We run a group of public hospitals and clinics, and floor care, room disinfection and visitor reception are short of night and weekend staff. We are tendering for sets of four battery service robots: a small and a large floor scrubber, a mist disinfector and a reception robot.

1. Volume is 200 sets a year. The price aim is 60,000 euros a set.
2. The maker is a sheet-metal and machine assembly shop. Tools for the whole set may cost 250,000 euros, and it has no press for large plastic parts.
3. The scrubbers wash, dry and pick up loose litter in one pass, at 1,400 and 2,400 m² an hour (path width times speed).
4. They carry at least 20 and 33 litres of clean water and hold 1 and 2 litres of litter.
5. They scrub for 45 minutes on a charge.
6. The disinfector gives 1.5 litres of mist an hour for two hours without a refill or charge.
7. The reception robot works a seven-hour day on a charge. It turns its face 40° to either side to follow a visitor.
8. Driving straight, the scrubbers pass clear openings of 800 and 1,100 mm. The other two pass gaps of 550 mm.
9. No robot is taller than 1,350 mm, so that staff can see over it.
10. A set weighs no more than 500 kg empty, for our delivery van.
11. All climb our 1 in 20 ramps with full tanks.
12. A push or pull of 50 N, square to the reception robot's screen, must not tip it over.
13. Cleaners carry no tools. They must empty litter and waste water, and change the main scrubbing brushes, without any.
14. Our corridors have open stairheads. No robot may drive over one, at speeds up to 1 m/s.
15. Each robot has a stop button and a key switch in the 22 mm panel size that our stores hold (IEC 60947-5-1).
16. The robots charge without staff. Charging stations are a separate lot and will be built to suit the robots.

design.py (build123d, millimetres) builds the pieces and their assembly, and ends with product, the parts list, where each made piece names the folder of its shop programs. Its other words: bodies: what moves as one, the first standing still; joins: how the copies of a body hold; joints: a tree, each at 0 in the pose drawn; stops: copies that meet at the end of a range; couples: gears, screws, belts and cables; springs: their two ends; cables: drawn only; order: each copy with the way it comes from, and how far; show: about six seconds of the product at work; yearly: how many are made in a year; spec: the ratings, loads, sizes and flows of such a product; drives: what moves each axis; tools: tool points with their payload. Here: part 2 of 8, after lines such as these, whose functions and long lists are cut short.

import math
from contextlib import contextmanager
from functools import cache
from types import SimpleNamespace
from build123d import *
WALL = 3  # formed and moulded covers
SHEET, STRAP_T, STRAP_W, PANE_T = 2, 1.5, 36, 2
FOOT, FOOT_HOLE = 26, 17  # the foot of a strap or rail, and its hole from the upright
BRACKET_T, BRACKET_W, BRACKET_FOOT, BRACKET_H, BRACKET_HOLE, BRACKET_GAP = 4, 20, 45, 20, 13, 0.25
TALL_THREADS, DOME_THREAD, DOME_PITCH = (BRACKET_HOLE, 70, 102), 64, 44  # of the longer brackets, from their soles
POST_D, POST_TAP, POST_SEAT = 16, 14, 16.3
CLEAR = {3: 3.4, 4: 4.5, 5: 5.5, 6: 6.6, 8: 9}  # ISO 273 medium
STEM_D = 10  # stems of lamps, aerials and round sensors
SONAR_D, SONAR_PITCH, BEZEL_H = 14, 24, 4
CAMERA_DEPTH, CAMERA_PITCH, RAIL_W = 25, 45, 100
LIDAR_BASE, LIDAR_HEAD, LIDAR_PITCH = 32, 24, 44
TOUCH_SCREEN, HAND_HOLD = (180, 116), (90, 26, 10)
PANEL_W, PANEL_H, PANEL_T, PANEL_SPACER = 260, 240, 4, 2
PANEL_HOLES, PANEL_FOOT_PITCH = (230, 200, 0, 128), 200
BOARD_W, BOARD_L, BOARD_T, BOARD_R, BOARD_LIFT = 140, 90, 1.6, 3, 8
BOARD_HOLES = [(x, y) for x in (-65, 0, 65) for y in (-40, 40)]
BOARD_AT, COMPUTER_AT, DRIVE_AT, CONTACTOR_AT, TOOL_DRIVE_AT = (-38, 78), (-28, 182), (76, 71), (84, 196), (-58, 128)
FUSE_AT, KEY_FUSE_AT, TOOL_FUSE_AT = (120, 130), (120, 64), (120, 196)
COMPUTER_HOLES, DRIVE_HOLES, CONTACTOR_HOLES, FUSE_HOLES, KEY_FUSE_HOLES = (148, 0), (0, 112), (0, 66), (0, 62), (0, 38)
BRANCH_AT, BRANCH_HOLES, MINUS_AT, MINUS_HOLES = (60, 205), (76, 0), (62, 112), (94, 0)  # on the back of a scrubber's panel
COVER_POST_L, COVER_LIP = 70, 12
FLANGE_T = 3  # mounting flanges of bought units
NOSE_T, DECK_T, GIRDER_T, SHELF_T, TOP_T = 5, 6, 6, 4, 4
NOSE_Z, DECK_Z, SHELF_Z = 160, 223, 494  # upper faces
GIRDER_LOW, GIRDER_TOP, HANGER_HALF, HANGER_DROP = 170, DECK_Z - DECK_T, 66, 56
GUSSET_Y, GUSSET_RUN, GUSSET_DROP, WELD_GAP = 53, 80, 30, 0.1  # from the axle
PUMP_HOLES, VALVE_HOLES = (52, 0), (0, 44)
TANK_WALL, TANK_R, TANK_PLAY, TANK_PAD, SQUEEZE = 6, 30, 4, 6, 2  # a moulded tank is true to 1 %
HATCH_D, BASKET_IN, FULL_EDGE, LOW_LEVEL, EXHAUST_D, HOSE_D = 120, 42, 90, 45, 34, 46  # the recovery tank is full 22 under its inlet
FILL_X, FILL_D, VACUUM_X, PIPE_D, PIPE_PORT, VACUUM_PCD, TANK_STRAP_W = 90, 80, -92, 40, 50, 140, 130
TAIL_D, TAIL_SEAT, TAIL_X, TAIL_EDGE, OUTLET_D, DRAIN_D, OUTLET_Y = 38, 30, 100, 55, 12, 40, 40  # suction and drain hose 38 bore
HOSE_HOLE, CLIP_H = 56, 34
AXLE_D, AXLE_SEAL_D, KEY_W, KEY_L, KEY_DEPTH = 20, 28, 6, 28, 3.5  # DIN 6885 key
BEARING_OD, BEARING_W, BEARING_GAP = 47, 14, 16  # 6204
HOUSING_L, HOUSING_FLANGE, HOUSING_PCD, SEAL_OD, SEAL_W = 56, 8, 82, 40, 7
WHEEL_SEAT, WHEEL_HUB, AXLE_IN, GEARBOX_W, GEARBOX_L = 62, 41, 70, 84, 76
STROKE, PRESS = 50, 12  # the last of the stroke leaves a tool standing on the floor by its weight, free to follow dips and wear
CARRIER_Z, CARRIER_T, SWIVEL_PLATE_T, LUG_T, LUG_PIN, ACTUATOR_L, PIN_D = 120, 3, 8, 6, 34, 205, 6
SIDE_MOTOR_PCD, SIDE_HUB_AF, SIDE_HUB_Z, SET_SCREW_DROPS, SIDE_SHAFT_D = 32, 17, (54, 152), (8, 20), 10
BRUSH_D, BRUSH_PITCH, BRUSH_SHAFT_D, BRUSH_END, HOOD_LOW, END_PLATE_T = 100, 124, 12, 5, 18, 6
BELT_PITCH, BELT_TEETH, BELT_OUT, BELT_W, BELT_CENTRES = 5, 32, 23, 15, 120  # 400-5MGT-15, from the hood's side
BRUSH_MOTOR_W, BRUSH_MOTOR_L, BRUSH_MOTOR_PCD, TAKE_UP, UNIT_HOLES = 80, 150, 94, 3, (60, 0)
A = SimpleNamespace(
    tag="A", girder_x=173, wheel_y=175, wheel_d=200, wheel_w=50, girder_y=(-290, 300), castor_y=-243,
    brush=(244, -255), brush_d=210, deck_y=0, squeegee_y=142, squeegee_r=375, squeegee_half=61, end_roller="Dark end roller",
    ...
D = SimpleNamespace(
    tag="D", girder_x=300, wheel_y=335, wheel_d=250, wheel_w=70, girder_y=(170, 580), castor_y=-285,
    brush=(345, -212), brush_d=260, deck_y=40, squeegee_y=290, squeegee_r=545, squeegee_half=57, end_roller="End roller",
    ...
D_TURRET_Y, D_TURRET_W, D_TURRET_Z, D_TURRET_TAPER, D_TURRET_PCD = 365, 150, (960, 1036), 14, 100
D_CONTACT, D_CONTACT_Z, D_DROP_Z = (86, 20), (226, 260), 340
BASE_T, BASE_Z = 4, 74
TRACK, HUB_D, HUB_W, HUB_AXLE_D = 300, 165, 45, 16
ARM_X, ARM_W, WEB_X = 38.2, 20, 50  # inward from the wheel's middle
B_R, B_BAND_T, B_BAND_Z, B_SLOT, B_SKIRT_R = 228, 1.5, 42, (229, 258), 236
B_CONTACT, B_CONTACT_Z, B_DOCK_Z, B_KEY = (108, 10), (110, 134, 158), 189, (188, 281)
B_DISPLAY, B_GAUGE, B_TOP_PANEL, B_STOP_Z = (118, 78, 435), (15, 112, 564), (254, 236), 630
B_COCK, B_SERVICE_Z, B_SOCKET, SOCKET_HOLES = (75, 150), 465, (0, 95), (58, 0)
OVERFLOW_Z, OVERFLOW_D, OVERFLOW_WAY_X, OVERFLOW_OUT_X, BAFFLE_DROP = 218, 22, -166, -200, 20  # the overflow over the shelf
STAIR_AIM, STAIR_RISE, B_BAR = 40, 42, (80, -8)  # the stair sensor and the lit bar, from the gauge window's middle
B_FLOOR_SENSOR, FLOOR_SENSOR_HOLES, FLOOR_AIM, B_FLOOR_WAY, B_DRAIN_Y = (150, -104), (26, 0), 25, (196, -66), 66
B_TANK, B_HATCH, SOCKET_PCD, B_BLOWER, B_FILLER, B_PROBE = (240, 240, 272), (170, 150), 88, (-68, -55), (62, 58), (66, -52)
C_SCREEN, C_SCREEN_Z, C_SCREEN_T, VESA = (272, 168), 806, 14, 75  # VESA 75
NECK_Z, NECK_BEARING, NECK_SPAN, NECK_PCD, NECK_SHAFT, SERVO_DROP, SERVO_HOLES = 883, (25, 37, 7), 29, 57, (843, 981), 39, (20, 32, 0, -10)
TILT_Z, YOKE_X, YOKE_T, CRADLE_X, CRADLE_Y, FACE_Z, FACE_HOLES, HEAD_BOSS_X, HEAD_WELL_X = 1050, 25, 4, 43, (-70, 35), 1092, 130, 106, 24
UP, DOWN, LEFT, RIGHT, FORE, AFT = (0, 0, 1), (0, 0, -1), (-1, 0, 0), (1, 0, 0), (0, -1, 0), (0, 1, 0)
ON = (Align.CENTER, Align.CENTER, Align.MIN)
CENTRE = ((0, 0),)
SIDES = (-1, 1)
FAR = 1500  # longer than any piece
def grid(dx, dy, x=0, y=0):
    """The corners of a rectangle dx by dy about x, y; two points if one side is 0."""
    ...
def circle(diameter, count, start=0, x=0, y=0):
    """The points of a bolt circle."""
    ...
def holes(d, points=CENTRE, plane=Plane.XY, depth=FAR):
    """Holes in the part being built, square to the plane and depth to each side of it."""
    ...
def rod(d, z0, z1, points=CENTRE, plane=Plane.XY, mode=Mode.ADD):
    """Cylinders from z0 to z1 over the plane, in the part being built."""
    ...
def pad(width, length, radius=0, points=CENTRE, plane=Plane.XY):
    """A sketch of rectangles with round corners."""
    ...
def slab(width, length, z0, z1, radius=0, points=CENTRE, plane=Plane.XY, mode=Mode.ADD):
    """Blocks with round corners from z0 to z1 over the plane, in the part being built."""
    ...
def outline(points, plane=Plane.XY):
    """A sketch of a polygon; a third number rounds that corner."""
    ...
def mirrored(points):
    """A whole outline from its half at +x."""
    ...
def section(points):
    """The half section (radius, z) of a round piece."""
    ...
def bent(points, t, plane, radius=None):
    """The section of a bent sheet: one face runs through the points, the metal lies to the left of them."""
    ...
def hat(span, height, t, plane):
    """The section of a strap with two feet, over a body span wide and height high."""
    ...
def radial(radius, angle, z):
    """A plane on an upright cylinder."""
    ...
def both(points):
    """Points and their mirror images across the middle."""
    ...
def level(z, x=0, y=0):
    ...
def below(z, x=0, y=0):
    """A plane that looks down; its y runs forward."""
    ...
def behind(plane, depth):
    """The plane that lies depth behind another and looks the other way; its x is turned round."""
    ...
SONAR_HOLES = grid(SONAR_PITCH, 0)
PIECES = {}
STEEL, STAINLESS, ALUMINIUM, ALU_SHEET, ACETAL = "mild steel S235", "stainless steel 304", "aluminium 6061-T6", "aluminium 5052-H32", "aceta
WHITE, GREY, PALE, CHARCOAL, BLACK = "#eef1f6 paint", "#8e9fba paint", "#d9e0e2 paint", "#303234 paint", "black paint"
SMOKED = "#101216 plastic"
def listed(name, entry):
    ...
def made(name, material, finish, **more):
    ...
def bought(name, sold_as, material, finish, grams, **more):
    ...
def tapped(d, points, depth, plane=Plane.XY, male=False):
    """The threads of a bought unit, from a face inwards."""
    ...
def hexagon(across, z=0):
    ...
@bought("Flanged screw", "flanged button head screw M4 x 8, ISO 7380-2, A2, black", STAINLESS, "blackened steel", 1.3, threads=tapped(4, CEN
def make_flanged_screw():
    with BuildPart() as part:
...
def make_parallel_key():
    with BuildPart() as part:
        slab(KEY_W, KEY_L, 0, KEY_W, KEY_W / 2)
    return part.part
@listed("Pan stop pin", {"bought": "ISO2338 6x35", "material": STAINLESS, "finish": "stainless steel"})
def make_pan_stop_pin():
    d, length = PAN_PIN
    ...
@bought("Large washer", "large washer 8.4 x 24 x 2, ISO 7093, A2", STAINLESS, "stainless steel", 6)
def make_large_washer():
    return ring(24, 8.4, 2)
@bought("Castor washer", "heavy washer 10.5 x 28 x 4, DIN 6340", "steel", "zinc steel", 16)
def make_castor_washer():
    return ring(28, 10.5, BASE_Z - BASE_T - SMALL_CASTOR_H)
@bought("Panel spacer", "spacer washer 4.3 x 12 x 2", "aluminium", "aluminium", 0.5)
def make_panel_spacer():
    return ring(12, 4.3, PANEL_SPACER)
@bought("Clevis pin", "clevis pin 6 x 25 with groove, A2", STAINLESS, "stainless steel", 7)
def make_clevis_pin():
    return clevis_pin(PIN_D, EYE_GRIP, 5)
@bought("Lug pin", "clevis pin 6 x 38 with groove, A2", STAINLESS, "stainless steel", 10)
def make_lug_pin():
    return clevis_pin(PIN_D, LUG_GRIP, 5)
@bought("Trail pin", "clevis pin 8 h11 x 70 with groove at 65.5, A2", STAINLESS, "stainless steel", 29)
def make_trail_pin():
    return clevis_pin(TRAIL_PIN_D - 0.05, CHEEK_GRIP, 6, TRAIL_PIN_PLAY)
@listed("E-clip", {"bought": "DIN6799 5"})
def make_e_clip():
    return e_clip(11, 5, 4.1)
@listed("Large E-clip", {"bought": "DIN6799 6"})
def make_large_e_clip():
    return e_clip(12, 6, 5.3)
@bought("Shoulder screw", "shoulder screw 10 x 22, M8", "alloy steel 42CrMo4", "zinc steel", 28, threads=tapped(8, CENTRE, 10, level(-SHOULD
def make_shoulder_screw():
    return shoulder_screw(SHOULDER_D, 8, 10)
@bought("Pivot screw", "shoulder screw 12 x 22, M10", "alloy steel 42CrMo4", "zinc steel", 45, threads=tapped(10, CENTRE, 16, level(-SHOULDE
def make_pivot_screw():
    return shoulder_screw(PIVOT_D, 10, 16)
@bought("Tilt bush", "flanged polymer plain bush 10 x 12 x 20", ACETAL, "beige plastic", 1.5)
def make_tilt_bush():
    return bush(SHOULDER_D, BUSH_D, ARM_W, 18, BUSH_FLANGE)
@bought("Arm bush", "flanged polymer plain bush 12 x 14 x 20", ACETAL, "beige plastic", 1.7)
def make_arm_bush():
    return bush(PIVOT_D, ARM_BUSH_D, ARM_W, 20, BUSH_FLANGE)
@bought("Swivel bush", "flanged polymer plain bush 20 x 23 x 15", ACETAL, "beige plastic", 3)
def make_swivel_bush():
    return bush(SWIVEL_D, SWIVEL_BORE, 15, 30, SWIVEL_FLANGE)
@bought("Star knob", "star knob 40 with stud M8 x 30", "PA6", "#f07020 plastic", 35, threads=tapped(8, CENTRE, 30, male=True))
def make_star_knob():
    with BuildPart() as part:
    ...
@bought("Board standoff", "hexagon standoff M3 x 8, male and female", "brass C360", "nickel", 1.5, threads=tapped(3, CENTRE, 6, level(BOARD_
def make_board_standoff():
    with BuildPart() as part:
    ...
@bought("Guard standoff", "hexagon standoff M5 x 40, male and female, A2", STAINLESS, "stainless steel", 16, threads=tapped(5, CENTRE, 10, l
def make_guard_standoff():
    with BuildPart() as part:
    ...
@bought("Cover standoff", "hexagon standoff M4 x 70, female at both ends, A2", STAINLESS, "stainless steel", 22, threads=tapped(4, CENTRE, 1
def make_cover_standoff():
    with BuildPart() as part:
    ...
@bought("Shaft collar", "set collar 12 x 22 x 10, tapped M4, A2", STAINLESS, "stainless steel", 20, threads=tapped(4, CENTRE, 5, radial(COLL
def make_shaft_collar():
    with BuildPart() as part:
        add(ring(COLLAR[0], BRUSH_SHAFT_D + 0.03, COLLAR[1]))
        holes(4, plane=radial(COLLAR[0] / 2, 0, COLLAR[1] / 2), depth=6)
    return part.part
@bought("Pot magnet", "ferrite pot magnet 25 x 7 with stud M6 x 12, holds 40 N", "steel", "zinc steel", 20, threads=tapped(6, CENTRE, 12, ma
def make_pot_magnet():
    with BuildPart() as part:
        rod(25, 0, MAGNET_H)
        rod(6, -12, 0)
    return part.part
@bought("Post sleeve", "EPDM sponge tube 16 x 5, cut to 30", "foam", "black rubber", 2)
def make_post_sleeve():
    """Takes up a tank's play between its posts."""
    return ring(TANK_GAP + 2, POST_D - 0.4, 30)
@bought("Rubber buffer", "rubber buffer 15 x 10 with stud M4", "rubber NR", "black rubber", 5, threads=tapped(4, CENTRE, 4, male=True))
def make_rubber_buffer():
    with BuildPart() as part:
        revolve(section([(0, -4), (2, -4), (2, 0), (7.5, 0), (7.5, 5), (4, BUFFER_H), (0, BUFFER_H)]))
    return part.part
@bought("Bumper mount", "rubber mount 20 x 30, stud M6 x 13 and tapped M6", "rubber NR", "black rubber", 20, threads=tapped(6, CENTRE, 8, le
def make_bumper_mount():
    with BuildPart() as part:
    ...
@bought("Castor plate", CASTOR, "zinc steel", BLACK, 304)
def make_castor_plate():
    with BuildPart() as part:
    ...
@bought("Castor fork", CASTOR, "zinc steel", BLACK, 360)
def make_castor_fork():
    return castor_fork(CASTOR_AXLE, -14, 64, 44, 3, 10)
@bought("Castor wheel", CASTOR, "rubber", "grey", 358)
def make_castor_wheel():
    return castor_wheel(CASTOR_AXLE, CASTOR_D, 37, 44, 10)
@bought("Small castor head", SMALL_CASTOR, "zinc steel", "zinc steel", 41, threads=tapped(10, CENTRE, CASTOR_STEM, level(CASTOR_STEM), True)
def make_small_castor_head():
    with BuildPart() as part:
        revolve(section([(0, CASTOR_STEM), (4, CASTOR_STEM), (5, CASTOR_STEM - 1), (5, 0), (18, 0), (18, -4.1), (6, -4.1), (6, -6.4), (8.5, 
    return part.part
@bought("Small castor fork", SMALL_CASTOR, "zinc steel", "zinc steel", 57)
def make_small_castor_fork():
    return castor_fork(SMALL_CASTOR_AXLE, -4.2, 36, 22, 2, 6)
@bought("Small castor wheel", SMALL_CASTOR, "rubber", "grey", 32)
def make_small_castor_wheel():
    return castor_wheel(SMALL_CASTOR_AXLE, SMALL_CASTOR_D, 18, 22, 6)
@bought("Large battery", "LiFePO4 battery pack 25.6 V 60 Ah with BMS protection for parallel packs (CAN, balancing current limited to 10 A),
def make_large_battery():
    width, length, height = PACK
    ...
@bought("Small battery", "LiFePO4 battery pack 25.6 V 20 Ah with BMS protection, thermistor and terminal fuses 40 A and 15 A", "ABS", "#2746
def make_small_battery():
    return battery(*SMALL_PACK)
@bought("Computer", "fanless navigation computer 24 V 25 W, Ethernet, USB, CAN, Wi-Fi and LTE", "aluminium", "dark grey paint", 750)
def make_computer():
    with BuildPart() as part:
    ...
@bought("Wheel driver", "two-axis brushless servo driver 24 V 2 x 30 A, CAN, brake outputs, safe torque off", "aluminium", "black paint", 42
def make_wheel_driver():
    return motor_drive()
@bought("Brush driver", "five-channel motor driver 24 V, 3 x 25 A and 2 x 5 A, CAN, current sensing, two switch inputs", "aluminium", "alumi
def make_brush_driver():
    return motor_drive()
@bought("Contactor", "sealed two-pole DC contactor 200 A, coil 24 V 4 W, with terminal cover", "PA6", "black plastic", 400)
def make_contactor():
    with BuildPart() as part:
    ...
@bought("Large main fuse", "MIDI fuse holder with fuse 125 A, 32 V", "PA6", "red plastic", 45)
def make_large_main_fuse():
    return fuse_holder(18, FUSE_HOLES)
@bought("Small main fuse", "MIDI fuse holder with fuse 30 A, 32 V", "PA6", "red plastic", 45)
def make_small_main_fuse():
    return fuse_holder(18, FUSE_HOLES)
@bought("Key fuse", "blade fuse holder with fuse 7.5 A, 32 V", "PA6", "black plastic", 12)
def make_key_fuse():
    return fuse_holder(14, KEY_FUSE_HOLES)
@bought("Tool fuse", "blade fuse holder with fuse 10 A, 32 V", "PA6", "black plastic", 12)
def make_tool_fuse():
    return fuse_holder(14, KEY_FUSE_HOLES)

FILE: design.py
def covered_bar(pitch, width, entries):
    """Studs under an insulating cover, with a sleeve for each cable."""
    with BuildPart() as part:
        slab(pitch[0] + 10, 16, 0, FLANGE_T, 4)
        slab(pitch[0] - 10, width, 0, 22, 3)
        rod(14, 22, 28, [((pitch[0] - 12) * ((k + 0.5) / entries - 0.5), 0) for k in range(entries)])
        holes(CLEAR[4], grid(*pitch))
    return part.part


@bought("Branch fuse block", "covered fuse block 200 A, 32 V, one M8 stud in, MIDI fuses 60 A and 80 A out", "PA6", "red plastic", 120)
def make_branch_fuse_block():
    return covered_bar(BRANCH_HOLES, 36, 3)


@bought("Minus bus bar", "covered bus bar 250 A, five M6 studs", "PA6", "black plastic", 140)
def make_minus_bus_bar():
    return covered_bar(MINUS_HOLES, 26, 5)


HOUSING_PLUG = "sealed keyed connector, 20 poles, 13 A, with latch and flanged socket"


@bought("Housing socket", HOUSING_PLUG, "PA6", "black plastic", 25)
def make_housing_socket():
    with BuildPart() as part:
        slab(SOCKET_HOLES[0] + 8, 12, 0, FLANGE_T, 3)
        slab(48, 24, 0, 14, 2)
        holes(CLEAR[3], grid(*SOCKET_HOLES))
    return part.part


@bought("Housing plug", HOUSING_PLUG, "PA6", "grey plastic", 20)
def make_housing_plug():
    with BuildPart() as part:
        slab(46, 22, 1, 13, 2, [(0, 23)])
        slab(10, 16, 13, 15, 1, [(0, 23)])  # latch
    return part.part


STOP_BUTTON = "emergency stop button 22 mm, 40 mm head, twist release, 2 NC, one-piece body"


@bought("Emergency stop body", STOP_BUTTON, "PA6", "yellow plastic", 40, threads=tapped(22, CENTRE, 15, male=True))
def make_emergency_stop_body():
    with BuildPart() as part:
        revolve(section([(0, 4), (9.15, 4), (9.15, 11), (14.75, 11), (14.75, 0), (11, 0), (11, -15), (9.5, -15), (9.5, -28), (0, -28)]))
    return part.part


@bought("Emergency stop head", STOP_BUTTON, "PA6", "red plastic", 14)
def make_emergency_stop_head():
    with BuildPart() as part:
        revolve(section([(0, 9), (9, 9), (9, 20), (20, 20), (20, 39, 9), (0, 39)]))
    return part.part


KEY_SWITCH = "key switch 22 mm, 10 A, three positions: push, off and on; key comes out in the last two"


@bought("Key switch", KEY_SWITCH, "zinc", "chrome", 55, threads=tapped(22, CENTRE, 15, male=True))
def make_key_switch():
    with BuildPart() as part:
        revolve(section([(0, 5), (12, 5), (14, 0), (11, 0), (11, -15), (9.5, -15), (9.5, -28), (0, -28)]))
        slab(2, 8, -10, 5, mode=Mode.SUBTRACT)  # keyway
    return part.part


@bought("Key", KEY_SWITCH, "nickel silver", "nickel", 8)
def make_key():
    with BuildPart() as part:
        extrude(outline(mirrored([(4, -10), (4, 8), (11, 12, 4), (11, 28, 7)]), Plane.YZ), amount=1, both=True)
        holes(5, [(0, 22)], Plane.YZ)
    return part.part


@bought("Panel nut", "fixing ring M22 x 1.5", "PA6", "grey plastic", 4, threads=tapped(22, CENTRE, 6, level(6)))
def make_panel_nut():
    with BuildPart() as part:
        extrude(hexagon(27), amount=6)
        holes(22)
    return part.part


# ================================================================ sensors and lamps: they look along +z
LIDAR = "2D lidar scanner 12 V 3 W, 25 m, Ethernet"


@bought("Lidar", LIDAR, "PC", "black plastic", 190, threads=tapped(3, grid(LIDAR_PITCH, 0), 7, below(0)))
def make_lidar():
    with BuildPart() as part:
        slab(60, 60, 0, LIDAR_BASE, 8)
        revolve(section([(0, LIDAR_BASE), (28, LIDAR_BASE), (26, LIDAR_BASE + LIDAR_HEAD, 3), (0, LIDAR_BASE + LIDAR_HEAD)]))
        holes(3, grid(LIDAR_PITCH, 0), depth=7)
    return part.part


@bought("Depth camera", "depth camera 90 x 25 x 25, USB 3, 5 V 2 W", "aluminium", SMOKED, 75, threads=tapped(3, grid(CAMERA_PITCH, 0), 6, below(-CAMERA_DEPTH)))
def make_depth_camera():
    with BuildPart() as part:
        slab(90, 25, -CAMERA_DEPTH, 0, 8)
        holes(7, [(-21, 0), (0, 0), (21, 0)], depth=0.6)  # lenses
        holes(3, grid(CAMERA_PITCH, 0), level(-CAMERA_DEPTH), 6)
    return part.part


def sonar():
    with BuildPart() as part:
        slab(42, 18, -22, -12, 4)
        rod(SONAR_D - 0.1, -12, 0, SONAR_HOLES)
        holes(SONAR_D - 4, SONAR_HOLES, depth=1)
    return part.part


@bought("Sonar", "twin ultrasonic range sensor 5 V, sealed, grey", "ABS", "#62666c plastic", 14)
def make_sonar():
    return sonar()


@bought("White sonar", "twin ultrasonic range sensor 5 V, sealed, white with oval bezel", "ABS", "white plastic", 18)
def make_white_sonar():
    with BuildPart() as part:
        extrude(pad(54, 34, 17), amount=BEZEL_H, taper=35)
        rod(SONAR_D - 0.1, -18, 0, SONAR_HOLES)
        holes(SONAR_D, SONAR_HOLES, level(BEZEL_H), 1.5)
    return part.part


@bought("Side sonar", "twin ultrasonic range sensor 5 V, sealed, grey with oval bezel", "ABS", "#62666c plastic", 18)
def make_side_sonar():
    return make_white_sonar()


def on_stem(points):
    """A round fitting whose stem goes through a cover."""
    with BuildPart() as part:
        revolve(section([(0, -14), (STEM_D / 2 - 0.05, -14), (STEM_D / 2 - 0.05, 0), *points]))
    return part.part


@bought("Dock sensor", "infrared docking receiver 5 V, round, 42 mm", "PC", "#25272a plastic", 15)
def make_dock_sensor():
    return on_stem([(21, 0), (20, 3), (14, 3), (12, 1), (7, 1), (5, 3), (0, 3)])


@bought("Beacon", "LED beacon 24 V 2 W, amber, 30 mm", "PC", "#ff6a20 plastic", 40)
def make_beacon():
    return on_stem([(17, 0), (17, 14), (15, 14), (12, 60, 9), (0, 60)])


@bought("Aerial", "LTE and Wi-Fi stub antenna, panel mount", "ABS", "white plastic", 30)
def make_aerial():
    return on_stem([(16, 0), (11, 32, 8), (0, 32)])


@bought("Drop sensor", "infrared drop sensor 5 V, oval bezel, optics aimed 25 degrees down", "PC", "#62666c plastic", 6)
def make_drop_sensor():
    """From 340 up it sees the floor 730 ahead of the wall."""
    with BuildPart() as part:
        slab(24, 13, 0, 1.5, 6.5)
        rod(STEM_D - 0.1, -14, 0)
        holes(6, plane=Plane.XY.rotated((FLOOR_AIM, 0, 0)), depth=4)  # lens
    return part.part


@bought("Floor sensor", "infrared drop sensor 5 V, flange mount, optics aimed 25 degrees down", "PC", "black plastic", 8)
def make_floor_sensor():
    """Hangs under a base plate and looks along +y, to 120 ahead of the castors that carry"""
    with BuildPart() as part:
        slab(FLOOR_SENSOR_HOLES[0] + 8, 14, 0, FLANGE_T, 4)
        extrude(outline([(-9, 0), (11, 0), (11, 6), (11 - 14 * math.tan(math.radians(FLOOR_AIM)), 20), (-9, 20)], Plane.YZ), amount=8, both=True)
        holes(CLEAR[3], grid(*FLOOR_SENSOR_HOLES))
    return part.part


@bought("Stair sensor", "multizone time-of-flight drop sensor 5 V, 2 m, 45 degree field, optics aimed 40 degrees down, switching output, self-adhesive face", "PC", "black plastic", 3)
def make_stair_sensor():
    """Looks through B's gauge window at the floor 700 ahead of the front castor; from 1 m/s B stops within 500"""
    with BuildPart() as part:
        slab(B_GAUGE[0] - 8, 12, -10, 0, 1)
        holes(3, plane=Plane.XY.rotated((STAIR_AIM, 0, 0)), depth=2.5)  # lens
    return part.part


SIDE_CAMERA = "side view camera in a wedge housing, USB, 5 V 1 W"


@bought("Side camera", SIDE_CAMERA, "ABS", PALE, 90)
def make_side_camera():
    with BuildPart() as part:
        extrude(outline([(-55, 0), (50, 0), (34, 42, 8), (-24, 30, 8)], Plane.YZ), amount=26, both=True)
        rod(STEM_D - 0.1, -14, 0)
    return part.part


@bought("Side camera window", SIDE_CAMERA, "PC", SMOKED, 6)
def make_side_camera_window():
    with BuildPart() as part:
        extrude(outline([(-20, 8, 3), (30, 16, 3), (27, 37, 3), (-21, 27, 3)], Plane.YZ), amount=0.5, both=True)
    return part.part


TOP_LIDAR = "3D lidar scanner, 16 lines, 12 V 8 W, Ethernet"


@bought("Top lidar", TOP_LIDAR, "aluminium", "#14283a plastic", 700)
def make_top_lidar():
    with BuildPart() as part:
        slab(D_TURRET_PCD + 14, 16, 0, FLANGE_T, 8)
        rod(82, 0, 37)
        holes(CLEAR[6], grid(D_TURRET_PCD, 0))
    return part.part


@bought("Top lidar cap", TOP_LIDAR, "aluminium", PALE, 100)
def make_top_lidar_cap():
    with BuildPart() as part:
        revolve(section([(0, 37), (44, 37), (44, 49, 4), (0, 49)]))
    return part.part


@bought("Bumper switch", "sealed microswitch with lever, 1 NC", "PBT-GF30", "black plastic", 8)
def make_bumper_switch():
    with BuildPart() as part:
        slab(28, 16, 0, 10, 2)
        extrude(outline([(-12, -7), (14, -17), (14, -16), (-10, -7)], level(3)), amount=4)
        holes(CLEAR[3], grid(20, 0))
    return part.part


def screen_frame(width, height, depth):
    """A flanged panel display: the flange lies on the cover at z = 0."""
    with BuildPart() as part:
        slab(width, height, 0, 2, 4)
        slab(width - 14, height - 14, -depth, 0, 5)
    return part.part


@bought("A touch screen", "7 inch sealed touch screen 12 V 4 W with adhesive flange", "glass", "#7f8ea6 plastic", 260)
def make_a_touch_screen():
    return screen_frame(*TOUCH_SCREEN, 14)


@listed("D touch screen", PIECES["A touch screen"])
def make_d_touch_screen():
    return make_a_touch_screen()


@bought("B level gauge", "LED bar gauge 12 V for a level sender, 10 segments, self-adhesive face", "PC", "#20384a plastic", 12)
def make_b_level_gauge():
    with BuildPart() as part:
        slab(B_GAUGE[0] - 8, B_BAR[0], -10, 0, 1, [(0, B_BAR[1])])
    return part.part


STATUS_DISPLAY = "status panel with start button, 12 V 2 W, adhesive flange"


@bought("B display", STATUS_DISPLAY, "PC", SMOKED, 110)
def make_b_display():
    with BuildPart() as part:
        add(screen_frame(*B_DISPLAY[:2], 14))
        holes(16, depth=8)
    return part.part


@bought("B display button", STATUS_DISPLAY, "PC", "white plastic", 6)
def make_b_display_button():
    with BuildPart() as part:
        revolve(section([(0, -8), (8, -8), (8, 2), (18, 2), (17, 6), (5, 6), (4, 5), (0, 5)]))
    return part.part


CHEST_SCREEN = "11.6 inch touch monitor 12 V 8 W, VESA 75"


@bought("C screen", CHEST_SCREEN, "aluminium", "#25272a plastic", 650, threads=tapped(4, grid(VESA, VESA), 8, below(-C_SCREEN_T)))
def make_c_screen():
    with BuildPart() as part:
        slab(*C_SCREEN, -C_SCREEN_T, 0, 6)
        slab(C_SCREEN[0] - 22, C_SCREEN[1] - 22, -1, 0, mode=Mode.SUBTRACT)
        holes(4, grid(VESA, VESA), level(-C_SCREEN_T), 8)
    return part.part


@bought("C screen panel", CHEST_SCREEN, "PC", "#93a5b1 plastic", 150)
def make_c_screen_panel():
    with BuildPart() as part:
        slab(C_SCREEN[0] - 22, C_SCREEN[1] - 22, -1, 0)
    return part.part


@bought("Face display", "7 inch face display with camera and microphone array, 5 V 4 W", "ABS", "black plastic", 240, threads=tapped(3, grid(FACE_HOLES, 0), 6, below(0)))
def make_face_display():
    with BuildPart() as part:
        slab(170, 90, 0, 30, 5)
        rod(12, 30, 35, [(0, 20)])
        holes(3, grid(FACE_HOLES, 0), depth=6)
    return part.part


@bought("Speaker", "boxed speaker 4 ohm 5 W", "ABS", "black plastic", 110)
def make_speaker():
    with BuildPart() as part:
        slab(20, 104, 0, FLANGE_T, 4)
        slab(60, 76, 0, 38, 6)
        revolve(section([(0, 32), (8, 30), (24, 38), (0, 38)]), mode=Mode.SUBTRACT)
        holes(CLEAR[4], grid(0, 92))
    return part.part


# docking contacts: the foot stands on z = 0, the cover's outer face is at y = 0
CONTACTS_2, CONTACTS_3, CONTACT_HOLES = "docking contact block, 2 poles, 40 A", "docking contact block, 3 poles, 15 A", (70, 0, 0, 32)
STUD_D, STUD_L = 6, 27  # the terminal behind each contact


@bought("Wide contact block", CONTACTS_2, "PA6-GF30", "black plastic", 130)
def make_wide_contact_block():
    with BuildPart() as part:
        extrude(outline([(6, -12), (13, -12), (13, 0), (42, 0), (42, FLANGE_T), (20, FLANGE_T), (13, 52), (6, 52)], Plane.YZ), amount=50, both=True)
        holes(STUD_D, [(0, z - DECK_Z + STUD_D) for z in D_CONTACT_Z], Plane.XZ)
        holes(CLEAR[4], grid(*CONTACT_HOLES))
    return part.part


@bought("Wide contact", CONTACTS_2, "copper", "copper", 70)
def make_wide_contact():
    with BuildPart() as part:
        slab(*D_CONTACT, -6, 3, 8, plane=Plane.XZ)
        rod(STUD_D, -STUD_L, 0, [(0, STUD_D)], Plane.XZ)
    return part.part


@bought("Contact block", CONTACTS_3, "PA6-GF30", "white plastic", 140)
def make_contact_block():
    with BuildPart() as part:
        extrude(outline([(13, 0), (39, 0), (39, FLANGE_T), (25, FLANGE_T), (19, 94), (13, 94)], Plane.YZ), amount=58, both=True)
        holes(STUD_D, [(0, z - BASE_Z) for z in B_CONTACT_Z], Plane.XZ)
        holes(CLEAR[4], grid(*CONTACT_HOLES))
    return part.part


@bought("Contact", CONTACTS_3, "nickel silver", "nickel", 30)
def make_contact():
    with BuildPart() as part:
        slab(*B_CONTACT, -13, 3, 2, plane=Plane.XZ)
        rod(STUD_D, -STUD_L, 0, plane=Plane.XZ)
        rod(2 * B_R + 2, -FAR, FAR, [(0, B_R)], mode=Mode.INTERSECT)
    return part.part


# ================================================================ drives: the shaft points along +z
GEARMOTOR = "brushless gear motor 24 V 500 W, 40 N m at the hollow shaft 20 of its bevel gearbox 30:1, with spring brake and encoder"
GEARBOX_MID = -GIRDER_T - GEARBOX_L / 2 - 2
MOTOR_AXIS = Plane((0, 0, GEARBOX_MID), AFT, RIGHT)


def keyway(z0, z1):
    """The bore and keyway of a hub on the axle."""
    rod(AXLE_D + 0.03, z0, z1, mode=Mode.SUBTRACT)
    slab(2 * 2.8 + 2, KEY_W + 0.03, z0, z1, 0, [(AXLE_D / 2 - 1, 0)], mode=Mode.SUBTRACT)


@bought("Traction gearbox", GEARMOTOR, "aluminium", "aluminium", 2100, threads=tapped(6, circle(HOUSING_PCD, 4, 45), 14, level(-GIRDER_T)))
def make_traction_gearbox():
    with BuildPart() as part:
        slab(GEARBOX_W, GEARBOX_W, -GIRDER_T - GEARBOX_L, -GIRDER_T, 10)
        holes(27)
        rod(34.2, -GEARBOX_L - 2.1, -GIRDER_T - 3.9, mode=Mode.SUBTRACT)
        holes(6, circle(HOUSING_PCD, 4, 45), level(-GIRDER_T), 14)
    return part.part


@bought("Traction output", GEARMOTOR, "steel", "steel", 400)
def make_traction_output():
    with BuildPart() as part:
        rod(34, -GEARBOX_L - 2, -GIRDER_T - 4)
        keyway(-FAR, FAR)
    return part.part


@bought("Traction motor", GEARMOTOR, "aluminium", "black paint", 2200)
def make_traction_motor():
    with BuildPart() as part:
        slab(72, 72, GEARBOX_W / 2, 152, 16, plane=MOTOR_AXIS)
    return part.part


@bought("Traction brake", GEARMOTOR, "steel", "zinc steel", 600)
def make_traction_brake():
    with BuildPart() as part:
        rod(72, 152, 184, plane=MOTOR_AXIS)
        slab(8, 4, 184, 215, 0, [(0, -32)], MOTOR_AXIS)  # hand release
    return part.part


@bought("Traction encoder", GEARMOTOR, "PA6", "black plastic", 80)
def make_traction_encoder():
    with BuildPart() as part:
        rod(48, 184, 204, plane=MOTOR_AXIS)
        rod(16, 204, 212, plane=MOTOR_AXIS)  # keyed socket
    return part.part


def wheel_centre(size):
    rim, out = size.wheel_d / 2 - 20, size.wheel_w
    with BuildPart() as part:
        revolve(section([(0, 0), (22, 0), (24, 24), (rim - 6, 28), (rim - 5, 0), (rim, 0), (rim, out), (rim - 8, out), (rim - 14, out - 8), (30, out - 4), (24, WHEEL_HUB), (0, WHEEL_HUB)]))
        keyway(-FAR, FAR)
        holes(14, circle(rim + 16, 6), level(out), 12)
    return part.part


def tyre(d, bore, z0, z1):
    with BuildPart() as part:
        revolve(section([(bore / 2, z0), (d / 2, z0, 9), (d / 2, z1, 9), (bore / 2, z1)]))
    return part.part


A_WHEEL, D_WHEEL = (f"drive wheel {size.wheel_d} x {size.wheel_w}, polyurethane on aluminium, bore 20 with keyway" for size in (A, D))


@bought("A wheel", A_WHEEL, "aluminium", "aluminium", 1100)
def make_a_wheel():
    return wheel_centre(A)


@bought("A tyre", A_WHEEL, "TPU", "#55585c rubber", 650)
def make_a_tyre():
    return tyre(A.wheel_d, A.wheel_d - 40, 0, A.wheel_w)


@bought("D wheel", D_WHEEL, "aluminium", "#c9ced6 paint", 2400)
def make_d_wheel():
    return wheel_centre(D)


@bought("D tyre", D_WHEEL, "TPU", "#a9adb0 rubber", 1200)
def make_d_tyre():
    return tyre(D.wheel_d, D.wheel_d - 40, 0, D.wheel_w)


HUB_MOTOR = "hub motor 6.5 inch, brushless direct drive 24 V 150 W, 5 N m, 4096 step encoder, spring brake 4 N m"
HUB_BRAKE, HUB_NUT_X = (72, -2, 14), ARM_X + ARM_W / 2


@bought("Hub motor stator", HUB_MOTOR, "steel", "copper", 1400, threads=tapped(HUB_AXLE_D, CENTRE, 9, level(-HUB_NUT_X), True))
def make_hub_motor_stator():
    with BuildPart() as part:
        rod(108, -14, 14)
        holes(9, circle(88, 18))  # winding slots
        rod(*HUB_BRAKE, mode=Mode.SUBTRACT)
        rod(HUB_AXLE_D - 0.03, -HUB_NUT_X - 9, 19)
        rod(HUB_AXLE_D + 6, ARM_W / 2 - ARM_X, -HUB_W / 2 - 0.5)  # the nut draws this shoulder against the arm
        slab(4, HUB_AXLE_D, -FAR, ARM_W / 2 - ARM_X, 0, [(HUB_AXLE_D / 2 + 1, 0)], mode=Mode.SUBTRACT)  # flat
    return part.part


@bought("Hub motor brake", HUB_MOTOR, "steel", "zinc steel", 380)
def make_hub_motor_brake():
    with BuildPart() as part:
        rod(*HUB_BRAKE)
        holes(HUB_AXLE_D - 0.03)
    return part.part


@bought("Hub motor wheel", HUB_MOTOR, "aluminium", "black paint", 1050)
def make_hub_motor_wheel():
    half, bore = HUB_W / 2, HUB_AXLE_D / 2 + 0.03
    with BuildPart() as part:
        revolve(section([(bore, -half), (64, -half), (64, half), (0, half), (0, 19.1), (bore, 19.1), (bore, 14.1), (16, 14.1), (16, 19), (54.6, 19), (54.6, -19), (16, -19), (16, -14.1), (bore, -14.1)]))
    return part.part


@bought("Hub motor tyre", HUB_MOTOR, "rubber", "black rubber", 450)
def make_hub_motor_tyre():
    return tyre(HUB_D, 128, -HUB_W / 2, HUB_W / 2)


def motor_case(d, gear, length, boss, pcd, thread, shaft):
    with BuildPart() as part:
        r = d / 2
        revolve(section([(0, 2.5), (boss / 2, 2.5), (boss / 2, 0), (r, 0), (r, -gear), (r - 1.5, -gear - 1), (r - 1.5, -length, 3), (8, -length), (8, -length - 4), (0, -length - 4)]))
        holes(thread, circle(pcd, 4, 45), depth=2 * thread)
        holes(shaft + 0.1, depth=12)
    return part.part


def motor_shaft(d, length):
    with BuildPart() as part:
        rod(d - 0.02, -12, length)
        slab(2, d, 4, length, 0, [(d / 2, 0)], mode=Mode.SUBTRACT)  # flat, 1 deep
    return part.part


SIDE_MOTOR = "planetary gear motor 42 mm, 24 V, 110 rpm, 2.7 N m, suppressed"
ROLLER_MOTOR = "brushless planetary gear motor 76 mm with square flange 80, 4:1, 24 V 330 W, 600 rpm, 5 N m, Hall sensors, sealed IP67"


@bought("Side brush motor", SIDE_MOTOR, "steel", "black paint", 690, threads=tapped(4, circle(SIDE_MOTOR_PCD, 4, 45), 8))
def make_side_brush_motor():
    return motor_case(42, 50, 117, 22, SIDE_MOTOR_PCD, 4, SIDE_SHAFT_D)


@bought("Side brush motor shaft", SIDE_MOTOR, "steel C45", "steel", 27)
def make_side_brush_motor_shaft():
    return motor_shaft(SIDE_SHAFT_D, 34)


@bought("Roller motor", ROLLER_MOTOR, "steel", "black paint", 3300, threads=tapped(5, circle(BRUSH_MOTOR_PCD, 4, 45), 10))
def make_roller_motor():
    with BuildPart() as part:
        slab(BRUSH_MOTOR_W, BRUSH_MOTOR_W, -10, 0, 6)
        holes(60)
        holes(5, circle(BRUSH_MOTOR_PCD, 4, 45))
        add(motor_case(76, 38, BRUSH_MOTOR_L, 30, BRUSH_MOTOR_PCD, 5, BRUSH_SHAFT_D))
    return part.part


@bought("Roller motor shaft", ROLLER_MOTOR, "steel C45", "steel", 44)
def make_roller_motor_shaft():
    return motor_shaft(BRUSH_SHAFT_D, BELT_OUT + BELT_W)

PULLEY_R = BELT_TEETH * BELT_PITCH / (2 * math.pi) - 0.57  # 5MGT: the tips lie 0.57 under the pitch line
PULLEY_HUB_D, PULLEY_HUB_L, PULLEY_SCREW_Z = 22, 12, -6


def pulley(flange):
    """The belt runs from z = 0 to BELT_W, between the flange of one pulley and that of the other; the bore has a flat. The teeth are left off"""
    bore = BRUSH_SHAFT_D
    with BuildPart() as part:
        rod(2 * PULLEY_R, 0, BELT_W)
        rod(bore + 8, -1.2, BELT_W + 1.2)
        rod(2 * PULLEY_R + 6, flange, flange + 1)
        holes(bore)
        slab(1, bore, -1.2, BELT_W, 0, [(bore / 2 - 0.48, 0)])
    return part.part


@bought("Motor pulley", "timing pulley 5MGT, 32 teeth, 15 wide, one flange, D bore 12 H7, hub tapped M4", "steel", "steel", 250, threads=tapped(4, CENTRE, 5, radial(PULLEY_HUB_D / 2, 0, PULLEY_SCREW_Z)))
def make_motor_pulley():
    """Slides on, so that no force goes through the motor's bearings: the flat drives it, and a set screw on the flat keeps it there."""
    with BuildPart() as part:
        rod(PULLEY_HUB_D, -PULLEY_HUB_L, 0)
        holes(BRUSH_SHAFT_D)
        holes(4, plane=radial(PULLEY_HUB_D / 2, 0, PULLEY_SCREW_Z), depth=6)
        add(pulley(-1.2))
    return part.part


@bought("Roller pulley", "timing pulley 5MGT, 32 teeth, 15 wide, one flange, D bore 12", "steel", "steel", 230)
def make_roller_pulley():
    return pulley(BELT_W + 0.2)


@bought("Timing belt", "timing belt 400-5MGT-15", "rubber CR", "black rubber", 23)
def make_timing_belt():
    with BuildPart() as part:
        for d, mode in ((2 * PULLEY_R + 2.4, Mode.ADD), (2 * PULLEY_R, Mode.SUBTRACT)):
            slab(BELT_CENTRES + d, d, 0, BELT_W, d, [(BELT_CENTRES / 2, 0)], mode=mode)
    return part.part


FLANGE_UNIT = "oval flange bearing unit, bore 12, stainless, sealed, with set screws"


@bought("Roller bearing housing", FLANGE_UNIT, STAINLESS, "stainless steel", 110)
def make_roller_bearing_housing():
    with BuildPart() as part:
        slab(76, 24, 0, 5, 12)
        rod(40, 0, 14)
        holes(16)
        rod(20.1, 1.9, 12.1, mode=Mode.SUBTRACT)
        holes(CLEAR[6], grid(*UNIT_HOLES))
    return part.part


@bought("Roller bearing ring", FLANGE_UNIT, STAINLESS, "steel", 25)
def make_roller_bearing_ring():
    with BuildPart() as part:
        rod(20, 2, 12)
        rod(15.8, 0, BELT_OUT - END_PLATE_T - 1.2)
        holes(BRUSH_SHAFT_D)
    return part.part


ACTUATOR = "electric linear actuator 24 V, 750 N, 10 mm/s, stroke 50, self-locking, end switches and potentiometer"


@bought("Lift actuator", ACTUATOR, "aluminium", "aluminium", 700)
def make_lift_actuator():
    """Hangs from its rear pin at the origin."""
    with BuildPart() as part:
        rod(20, -14, 9)
        slab(42, 80, -44, -14, 19, [(0, -19)])
        rod(33, -140, -44)
        rod(38, -102, -44, [(0, -38)])
        rod(20.1, -140, -130, mode=Mode.SUBTRACT)
        rod(26.1, -130, -120 + STROKE, mode=Mode.SUBTRACT)
        slab(LUG_T + 0.2, 30, -12, 12, mode=Mode.SUBTRACT)
        holes(PIN_D + 0.02, plane=Plane.YZ)
    return part.part


@bought("Lift actuator rod", ACTUATOR, "stainless steel", "chrome", 200)
def make_lift_actuator_rod():
    with BuildPart() as part:
        rod(20, PRESS - ACTUATOR_L - 9, PRESS - 130)
        rod(26, PRESS - 130, PRESS - 120)
        holes(PIN_D + 0.02, [(0, PRESS - ACTUATOR_L)], Plane.YZ)
    return part.part


SERVO = "smart servo 12 V, gearbox 200:1, 1.5 N m, absolute encoder, serial bus, shaft 6"


@bought("Servo case", SERVO, "aluminium", "black plastic", 80, threads=tapped(3, grid(*SERVO_HOLES), 6))
def make_servo_case():
    with BuildPart() as part:
        slab(29, 47, -34, 0, 3, [SERVO_HOLES[2:]])
        holes(3, grid(*SERVO_HOLES), depth=6)
        holes(6.1, depth=12)
    return part.part


@bought("Servo shaft", SERVO, "steel", "steel", 6)
def make_servo_shaft():
    return motor_shaft(6, 17)


# ================================================================ brushes
def side_brush(d):
    """A hub with a hexagon socket. The tufts are drawn as the floor bends them; free, they reach 10 lower."""
    hub, seat = 0.22 * d, SIDE_HUB_Z[0]
    with BuildPart() as part:
        revolve(section([(hub - 12, seat - 2), (d / 2 - 22, 0), (d / 2, 0), (d / 2, 3), (hub - 2, seat + 6)]))
        with BuildSketch():
            with PolarLocations(hub + 6 + d / 4, 30):
                Rectangle(d / 2, 2.5)
        extrude(amount=seat + 6, mode=Mode.SUBTRACT)
        rod(2 * hub, seat - 5, seat + 10)
        extrude(hexagon(SIDE_HUB_AF + 0.2, seat), amount=10, mode=Mode.SUBTRACT)
        holes(CLEAR[6])
    return part.part


@bought("A side brush", "side brush 210, nylon tufts on a PP hub", "PA6", "#1c1d1f plastic", 180)
def make_a_side_brush():
    return side_brush(A.brush_d)


@bought("D side brush", "side brush 260, nylon tufts on a PP hub", "PA6", "#1c1d1f plastic", 380)
def make_d_side_brush():
    return side_brush(D.brush_d)


def roller_brush(size):
    with BuildPart() as part:
        with BuildSketch():
            Circle(BRUSH_D / 2)
            with PolarLocations(BRUSH_D / 2, 12, 15):
                Rectangle(44, 7, mode=Mode.SUBTRACT)
            Circle(BRUSH_SHAFT_D / 2 + 0.05, mode=Mode.SUBTRACT)
            with Locations((BRUSH_SHAFT_D / 2 + 0.05, 0)):
                Rectangle(2, BRUSH_SHAFT_D)
        extrude(amount=size.brush_l / 2, both=True)
    return part.part


@bought("Roller brush", "roller brush 100 x 460, nylon bristles on a PP core, D bore 12", "PP", "#2038a0 plastic", 1300)
def make_roller_brush():
    return roller_brush(A)


@bought("Wide roller brush", "roller brush 100 x 700, nylon bristles on a PP core, D bore 12", "PP", "#2038a0 plastic", 1980)
def make_wide_roller_brush():
    return roller_brush(D)


# ================================================================ water, air and mist
@bought("Pump", "diaphragm pump 24 V 20 W, 2 l/min, with inlet strainer", "PP", "black plastic", 600)
def make_pump():
    with BuildPart() as part:
        slab(64, 50, 0, FLANGE_T, 5)
        rod(40, -55, 20, [(0, 22)], Plane.XZ)
        slab(42, 42, 20, 52, 6, [(0, 24)], Plane.XZ)
        rod(10, 44, 58, grid(22, 0, 0, -38))
        holes(CLEAR[4], grid(*PUMP_HOLES))
    return part.part


@bought("Solenoid valve", "solenoid water valve 24 V 5 W, normally shut, one inlet and two outlets for hose 8", "PP", "white plastic", 120)
def make_solenoid_valve():
    with BuildPart() as part:
        slab(26, 54, 0, FLANGE_T, 4)
        slab(26, 30, FLANGE_T, 54, 4)
        rod(10, 54, 66, [(0, -9), *both([(7, 9)])])
        holes(CLEAR[4], grid(*VALVE_HOLES))
    return part.part


def nipple(hole):
    r = hole / 2
    with BuildPart() as part:
        revolve(section([(r - 3.5, -TANK_WALL), (r - 0.05, -TANK_WALL), (r - 0.05, 0), (r + 5, 0), (r + 5, 3), (r - 1.5, 3), (r - 1.5, 17), (r - 0.9, 17), (r - 2, 22), (r - 3.5, 22)]))
    return part.part


@bought("Hose nipple", "spin-weld hose barb 8 for hole 12", "HDPE", "white plastic", 3)
def make_hose_nipple():
    return nipple(OUTLET_D)


@bought("Drain nipple", "spin-weld hose barb 38 for hole 40", "HDPE", "white plastic", 10)
def make_drain_nipple():
    return nipple(DRAIN_D)


@bought("Feed nipple", "weld-on hose barb 8 for hole 12", STAINLESS, "stainless steel", 20)
def make_feed_nipple():
    return nipple(OUTLET_D)


def weld_boss(height):
    """The stem and flange of a fitting for a hole of 12, in the part being built."""
    rod(OUTLET_D - 0.1, -TANK_WALL, 0)
    rod(OUTLET_D + 10, 0, 3)
    rod(OUTLET_D + 2, 3, height)


@bought("Drain elbow", "weld-in elbow barb 8 for hole 12", "HDPE", "white plastic", 5)
def make_drain_elbow():
    with BuildPart() as part:
        weld_boss(16)
        rod(9, 0, 30, [(0, 10)], Plane.XZ)
        rod(6, 0, 30, [(0, 10)], Plane.XZ, Mode.SUBTRACT)
        holes(7, depth=14)
    return part.part


@bought("Level switch", "optical level switch 5 V in a spin-weld boss for hole 12", "HDPE", "white plastic", 8)
def make_level_switch():
    with BuildPart() as part:
        weld_boss(14)
        rod(7, -TANK_WALL - 5, -TANK_WALL)  # prism
    return part.part


@bought("Overflow elbow", "weld-in elbow barb 19 for hole 22", "HDPE", "white plastic", 12)
def make_overflow_elbow():
    with BuildPart() as part:
        rod(OVERFLOW_D - 0.1, -TANK_WALL, 0)
        rod(OVERFLOW_D + 10, 0, 2)
        rod(OVERFLOW_D, 2, 25)
        rod(19, 0, 40, [(0, 14)], Plane.XZ)
        rod(15, 0, 40, [(0, 14)], Plane.XZ, Mode.SUBTRACT)
        holes(16, depth=22.5)
    return part.part


@bought("Overflow valve", "duckbill drain valve, bulkhead M22 for hose 19, opens at 0.5 kPa", "PP", "black plastic", 15, threads=tapped(22, CENTRE, 15, male=True))
def make_overflow_valve():
    """Lets liquid out under the robot, and keeps the mist in."""
    with BuildPart() as part:
        revolve(section([(0.5, 24), (2, 24), (10, 4), (14, 4), (14, 0), (11, 0), (11, -15), (9.5, -15), (9.5, -34), (8, -34), (8, 4)]))
    return part.part


@bought("Small drain cock", "bulkhead drain cock M22 for hose 8, with spout, drawn shut", "PP", "black plastic", 20, threads=tapped(22, CENTRE, 15, male=True))
def make_small_drain_cock():
    with BuildPart() as part:
        rod(9, 6, 30, [(0, 14)], Plane.XZ)
        rod(6, 6, 30, [(0, 14)], Plane.XZ, Mode.SUBTRACT)
        revolve(section([(0, 22), (12, 22), (14, 20), (14, 0), (11, 0), (11, -15), (4, -15), (4, -28), (2.5, -28), (2.5, 14), (0, 14)]))
        slab(34, 5, 22, 32, 2)
    return part.part


DRAIN_CUFF = "end cuff for drain hose 38, with screw cap"


@bought("Drain cuff", DRAIN_CUFF, "rubber EPDM", "black rubber", 70)
def make_drain_cuff():
    """Pinched shut by hand while the hose is lowered to a drain or a bucket."""
    with BuildPart() as part:
        revolve(section([(TAIL_D / 2, -40), (HOSE_D / 2, -40), (HOSE_D / 2, 10), (HOSE_D / 2 + 3, 10), (HOSE_D / 2 + 3, 16), (HOSE_D / 2, 16), (HOSE_D / 2, 60), (TAIL_D / 2, 60)]))
    return part.part


@bought("Drain cap", DRAIN_CUFF, "PP", "yellow plastic", 15)
def make_drain_cap():
    with BuildPart() as part:
        revolve(section([(0, 60), (HOSE_D / 2, 60), (HOSE_D / 2, 44), (HOSE_D / 2 + 3, 44), (HOSE_D / 2 + 3, 64, 2), (0, 64)]))
    return part.part


@bought("Drain hose clip", "snap-in pipe clip 46 for one screw M5", "PP", "black plastic", 12)
def make_drain_hose_clip():
    """Its foot stands on z = 0; the pipe runs along y."""
    with BuildPart() as part:
        slab(22, 20, 0, 14, 3)
        rod(HOSE_D + 5, -10, 10, [(0, CLIP_H)], Plane.XZ)
        holes(HOSE_D - 0.6, [(0, CLIP_H)], Plane.XZ)
        extrude(outline(mirrored([(14, CLIP_H), (26, CLIP_H + 30)]), Plane.XZ), amount=10, both=True, mode=Mode.SUBTRACT)
        rod(11, 4, CLIP_H, mode=Mode.SUBTRACT)
        holes(CLEAR[5])
    return part.part


@bought("Exhaust vent", "louvred vent with spigot for hose 34", "ABS", "black plastic", 12)
def make_exhaust_vent():
    with BuildPart() as part:
        rod(EXHAUST_D - 0.2, -28, 0)
        rod(EXHAUST_D + 10, 0, 3)
        rod(EXHAUST_D - 4, -28, 0, mode=Mode.SUBTRACT)
        slab(22, 6, 0, 3, 2, [(0, 8 * k) for k in (-1, 0, 1)], mode=Mode.SUBTRACT)
    return part.part


@bought("Vacuum motor", "bypass vacuum motor 24 V 400 W, 12 kPa, with silencer, inlet pipe 40 and float valve", "aluminium", "zinc steel", 2100)
def make_vacuum_motor():
    port = PIPE_D / 2
    with BuildPart() as part:
        revolve(section([(port - 3, 20), (port - 3, -FULL_EDGE - 22), (port - 0.1, -FULL_EDGE - 22), (port - 0.1, 0), (77, 0), (77, FLANGE_T), (63, FLANGE_T), (63, 52, 8), (42, 56), (42, 116, 10), (0, 116), (0, 20)]))
        slab(8, FAR, -FULL_EDGE - 16, 22 - FULL_EDGE, mode=Mode.SUBTRACT)  # float cage: it shuts before the water reaches the tank's inlet
        rod(34, 40, 80, [(0, 28)], Plane.YZ)  # exhaust
        holes(28, [(0, 28)], Plane.YZ.offset(80), 70)
        holes(CLEAR[4], circle(VACUUM_PCD, 4, 45))
    return part.part


@bought("Tank cap", "push-fit tank cap for an 80 mm opening", "rubber EPDM", "#2c8fd8 rubber", 90)
def make_tank_cap():
    r = FILL_D / 2
    with BuildPart() as part:
        revolve(section([(0, 0), (r - 4, 0), (r - 4, -12), (r - 1, -12), (r + 1.2, -7.5), (r + 0.6, -6.5), (r + 0.6, 0), (r + 7, 0), (r + 7, 4), (8, 5), (12, 18), (0, 18)]))
    return part.part


TANK_HATCH = "push-fit inspection cover for a 120 mm opening, with its seal"


@bought("Hatch seal", TANK_HATCH, "rubber EPDM", "black rubber", 30)
def make_hatch_seal():
    return grommet(HATCH_D, TANK_WALL, HATCH_D - 10, 0.4, 6)


@bought("Hatch cover", TANK_HATCH, "PP", "black plastic", 90)
def make_hatch_cover():
    r = HATCH_D / 2 - 5
    with BuildPart() as part:
        revolve(section([(0, 1.5), (r - 3, 1.5), (r - 3, -14), (r - 1.5, -14), (r, -9), (r, 1.5), (r + 11, 1.5), (r + 11, 6), (0, 6)]))
        slab(80, 8, 6, 24, 4)
    return part.part


SERVICE_HATCH = "push-fit inspection cover for a 120 mm opening in a 3 mm panel, with its seal"


@bought("Service seal", SERVICE_HATCH, "rubber EPDM", "black rubber", 22)
def make_service_seal():
    return grommet(HATCH_D, WALL, HATCH_D - 10, 0.4, 6)


@bought("Service cover", SERVICE_HATCH, "PP", "white plastic", 90)
def make_service_cover():
    return make_hatch_cover()


@bought("Debris basket", "strainer basket 70 x 64 x 92, open top, push-on sleeve 30", "PP", "yellow plastic", 45)
def make_debris_basket():
    """Hangs on the hose tail inside the tank, whose outer face is z = 0; y points up."""
    floor = Plane((0, -70, -BASKET_IN), RIGHT, AFT)
    with BuildPart() as part:
        slab(70, 64, 0, 92, 10, plane=floor)
        slab(66, 60, 2, 92, 8, plane=floor, mode=Mode.SUBTRACT)
        slab(3, 44, 0, 2, 0, [(8 * k, 0) for k in range(-3, 4)], floor, Mode.SUBTRACT)
        rod(TAIL_SEAT + 4, -26, -10)
        holes(TAIL_SEAT - 0.26, depth=26)
    return part.part


ATOMISER = "ultrasonic atomiser 24 V 110 W, 6 discs, 1.8 l/h, on its float"


@bought("Atomiser", ATOMISER, STAINLESS, "stainless steel", 800)
def make_atomiser():
    """The discs lie at z = 28, in a cup whose rim hangs on the float."""
    with BuildPart() as part:
        revolve(section([(0, 0), (50, 0), (50, 88), (56, 88), (56, 90), (48, 90), (48, 28), (0, 28)]))
        holes(18, circle(58, 6), level(28), 3)
        holes(12, [(0, 36)], Plane.YZ)
    return part.part


@bought("Atomiser float", ATOMISER, "HDPE", "black plastic", 80)
def make_atomiser_float():
    """Hollow. With the atomiser it displaces their 880 g at z = 65, so that the discs lie 37 deep; 350 g more would sink it."""
    with BuildPart() as part:
        slab(B_HATCH[0] - 6, B_HATCH[1] - 6, 20, 88, 12)
        holes(100)
        slab(FAR, 14, 20, 42, mode=Mode.SUBTRACT)  # the liquid's way to the cup
        slab(60, 30, 20, 88, 15, [(B_PROBE[0] + 15, B_PROBE[1])], mode=Mode.SUBTRACT)
    return part.part


@bought("Mist blower", "sealed blower fan 24 V 4 W, 40 mm", "PBT-GF30", "black plastic", 60)
def make_mist_blower():
    with BuildPart() as part:
        slab(58, 16, 0, FLANGE_T, 8)
        rod(40, 0, 32)
        holes(30)
        rod(14, 8, 26)
        slab(34, 2, 12, 22)
        holes(CLEAR[3], grid(50, 0))
    return part.part


@bought("Level probe", "level sender with high and low switches, float in a stilling tube, bulkhead thread M22", "PP", "white plastic", 50, threads=tapped(22, CENTRE, 12, male=True))
def make_level_probe():
    with BuildPart() as part:
        rod(28, 0, 8)
        rod(22, -12, 0)
        rod(19, -232, -12)
        rod(16, -232, -20, mode=Mode.SUBTRACT)
        holes(3, [(0, -24)], Plane.YZ)
    return part.part


@bought("Filler cap", "push-fit filler plug for a 34 mm bore", "rubber EPDM", "black rubber", 15)
def make_filler_cap():
    with BuildPart() as part:
        revolve(section([(0, -10), (16, -10), (17.5, -6), (17.5, 0), (21, 0), (21, 3), (0, 3)]))
    return part.part


# ================================================================ made pieces of all four robots
def cover_bracket(threads, pitch=0):
    """The upright's outer face is z = 0, with its lowest thread level with the origin."""
    sole, top = -threads[0], threads[-1] - threads[0] + BRACKET_H - BRACKET_HOLE
    with BuildPart() as part:
        extrude(bent([(top, 0), (sole, 0), (sole, -BRACKET_FOOT)], BRACKET_T, Plane.YZ), amount=(BRACKET_W + pitch) / 2, both=True)
        holes(4, [point for height in threads for point in grid(pitch, 0, 0, height + sole)])
    return part.part


@made("Cover bracket", STEEL, BLACK)
def make_cover_bracket():
    return cover_bracket([BRACKET_HOLE])


@made("Tall bracket", STEEL, BLACK)
def make_tall_bracket():
    return cover_bracket(TALL_THREADS)


@made("Dome bracket", STEEL, BLACK)
def make_dome_bracket():
    return cover_bracket([DOME_THREAD], DOME_PITCH)


def post(length, plate):
    """Stands in a hole of a plate, flush with its far face, and is welded there; tapped M6 at its top."""
    with BuildPart() as part:
        rod(POST_D, -plate, length)
        blind_thread(6, POST_TAP, level(length))
    return part.part


def blind_hole(d, depth, plane, points=CENTRE):
    """A hole that ends in the drill's point."""
    holes(d, points, plane, depth)
    with Locations(*[behind(plane, depth).location * Pos(-x, y) for x, y in points]):
        Cone(d / 2, 0, 0.3 * d, align=ON, mode=Mode.SUBTRACT)


def blind_thread(d, depth, plane, points=CENTRE):
    """A thread, and the tap drill's hole that runs on under it."""
    holes(d, points, plane, depth)
    holes({3: 2.5, 4: 3.3, 5: 4.2, 6: 5, 8: 6.8}[d], points, plane, depth + 0.7 * d)


def strap(width, span, height, t=STRAP_T, pitch=0):
    """Lies over a body that is span long in y."""
    with BuildPart() as part:
        extrude(hat(span + 2 * t, height, t, Plane.YZ), amount=width / 2, both=True)
        holes(CLEAR[4], strap_holes(span, t, pitch))
    return part.part


def strap_holes(span, t=STRAP_T, pitch=0, x=0, y=0):
    return grid(pitch, span + 2 * t + 2 * FOOT_HOLE, x, y)


def rail(start, seats, end=()):
    """A strip that is bent to pass behind each seat: (plane, half height, hole size, holes). It runs upwards."""
    path = [*start]
    for plane, half, _, _ in seats:
        path += [tuple(plane.from_local_coords((0, side * half)))[1:] for side in SIDES]
    path += end
    path = [p for a, p, b in zip([None, *path], path, [*path[1:], None]) if not (a and b) or abs((Vector(p) - Vector(a)).cross(Vector(b) - Vector(p)).Z) > 1e-3]
    with BuildPart() as part:
        extrude(bent(path[::-1], SHEET, Plane.YZ), amount=RAIL_W / 2, both=True)
        for plane, _, d, points in seats:
            holes(d, points, plane, SHEET + 1)
    return part.part


def camera_seat(plane):
    return plane.offset(-CAMERA_DEPTH), 18, CLEAR[3], grid(CAMERA_PITCH, 0)


PANEL_UNITS = (("Computer", COMPUTER_AT, COMPUTER_HOLES), ("Wheel driver", DRIVE_AT, DRIVE_HOLES), ("Contactor", CONTACTOR_AT, CONTACTOR_HOLES), ("Key fuse", KEY_FUSE_AT, KEY_FUSE_HOLES), ("Tool fuse", TOOL_FUSE_AT, KEY_FUSE_HOLES))
UNIT_SCREWS = [p for _, at, pitch in PANEL_UNITS for p in grid(*pitch, *at)] + grid(*FUSE_HOLES, *FUSE_AT)


@made("Control panel", ALU_SHEET, "aluminium")
def make_control_panel():
    """The units stand on z = 0; the foot's sole is y = 0."""
    with BuildPart() as part:
        extrude(bent([(0, FOOT + 2), (0, -PANEL_T), (PANEL_H, -PANEL_T)], PANEL_T, Plane.YZ, 5), amount=PANEL_W / 2, both=True)
        holes(4, UNIT_SCREWS + grid(*DRIVE_HOLES[::-1], *TOOL_DRIVE_AT) + grid(*BRANCH_HOLES, *BRANCH_AT) + grid(*MINUS_HOLES, *MINUS_AT))
        holes(3, BOARD_HOLES, level(0, *BOARD_AT))
        holes(CLEAR[4], grid(*PANEL_HOLES))
        holes(CLEAR[5], grid(PANEL_FOOT_PITCH, 0, 0, FOOT_HOLE + 2), Plane.XZ, PANEL_T)
    return part.part


@made("Control cover", ALU_SHEET, "aluminium")
def make_control_cover():
    """Stands between a scrubber's electrics and its vents, and roofs them; the cables come in from the sides."""
    face, half, top = COVER_POST_L + STRAP_T, PANEL_W / 2 + 6, PANEL_H + 14
    with BuildPart() as part:
        extrude(bent([(top, -12), (top, face), (2, face)], STRAP_T, Plane.YZ), amount=half - 4, both=True)
        extrude(bent(mirrored([(half, face - COVER_LIP), (half, face)]), STRAP_T, Plane.XZ.offset(4 - top)), amount=top - 6)
        holes(CLEAR[4], grid(*PANEL_HOLES))
    return part.part


@made("Control board", "FR4", "green plastic")
def make_control_board():
    with BuildPart() as part:
        slab(BOARD_W, BOARD_L, 0, BOARD_T, BOARD_R)
        holes(3.2, BOARD_HOLES)
    return part.part


# ================================================================ made pieces of both scrubbers
def nose_end(front):
    """The side view of a girder or rail, where it stands on the nose plate."""
    return [(front, GIRDER_TOP), (front, NOSE_Z), (-185, NOSE_Z), (-170, GIRDER_LOW)]


def girder(size, fore):
    """Side member and wheel hanger, in the side view; fore is its outline ahead of the hanger, and z = 0 is one face."""
    rear, y, z = size.girder_y[1], size.wheel_y, size.wheel_d / 2
    hanger = [(y + u, *rest) for u, *rest in mirrored([(-HANGER_HALF - 10, GIRDER_LOW, 12), (-HANGER_HALF, z - HANGER_DROP, 30)])]
    with BuildPart() as part:
        extrude(outline([*fore, *hanger, (rear, GIRDER_LOW + 15, 10), (rear, GIRDER_TOP)]), amount=GIRDER_T)
        holes(BEARING_OD - 6, [(y, z)])
        holes(CLEAR[6], circle(HOUSING_PCD, 4, 45, y, z))
    return part.part


def gusset(size):
    """The front view of a web that runs down the inside of a wheel hanger, past the axle."""
    x, low = size.girder_x - GIRDER_T - WELD_GAP, size.wheel_d / 2 - GUSSET_DROP
    return [(x - GUSSET_RUN, GIRDER_LOW, 20), (x - 12, low), (x, low), (x, GIRDER_TOP)]


def axle_beam(size):
    """Joins both hangers behind the gearboxes, and with the deck carries the moment of the overhung wheels."""
    with BuildPart() as part:
        extrude(outline(mirrored(gusset(size))), amount=GIRDER_T / 2, both=True)
    return part.part
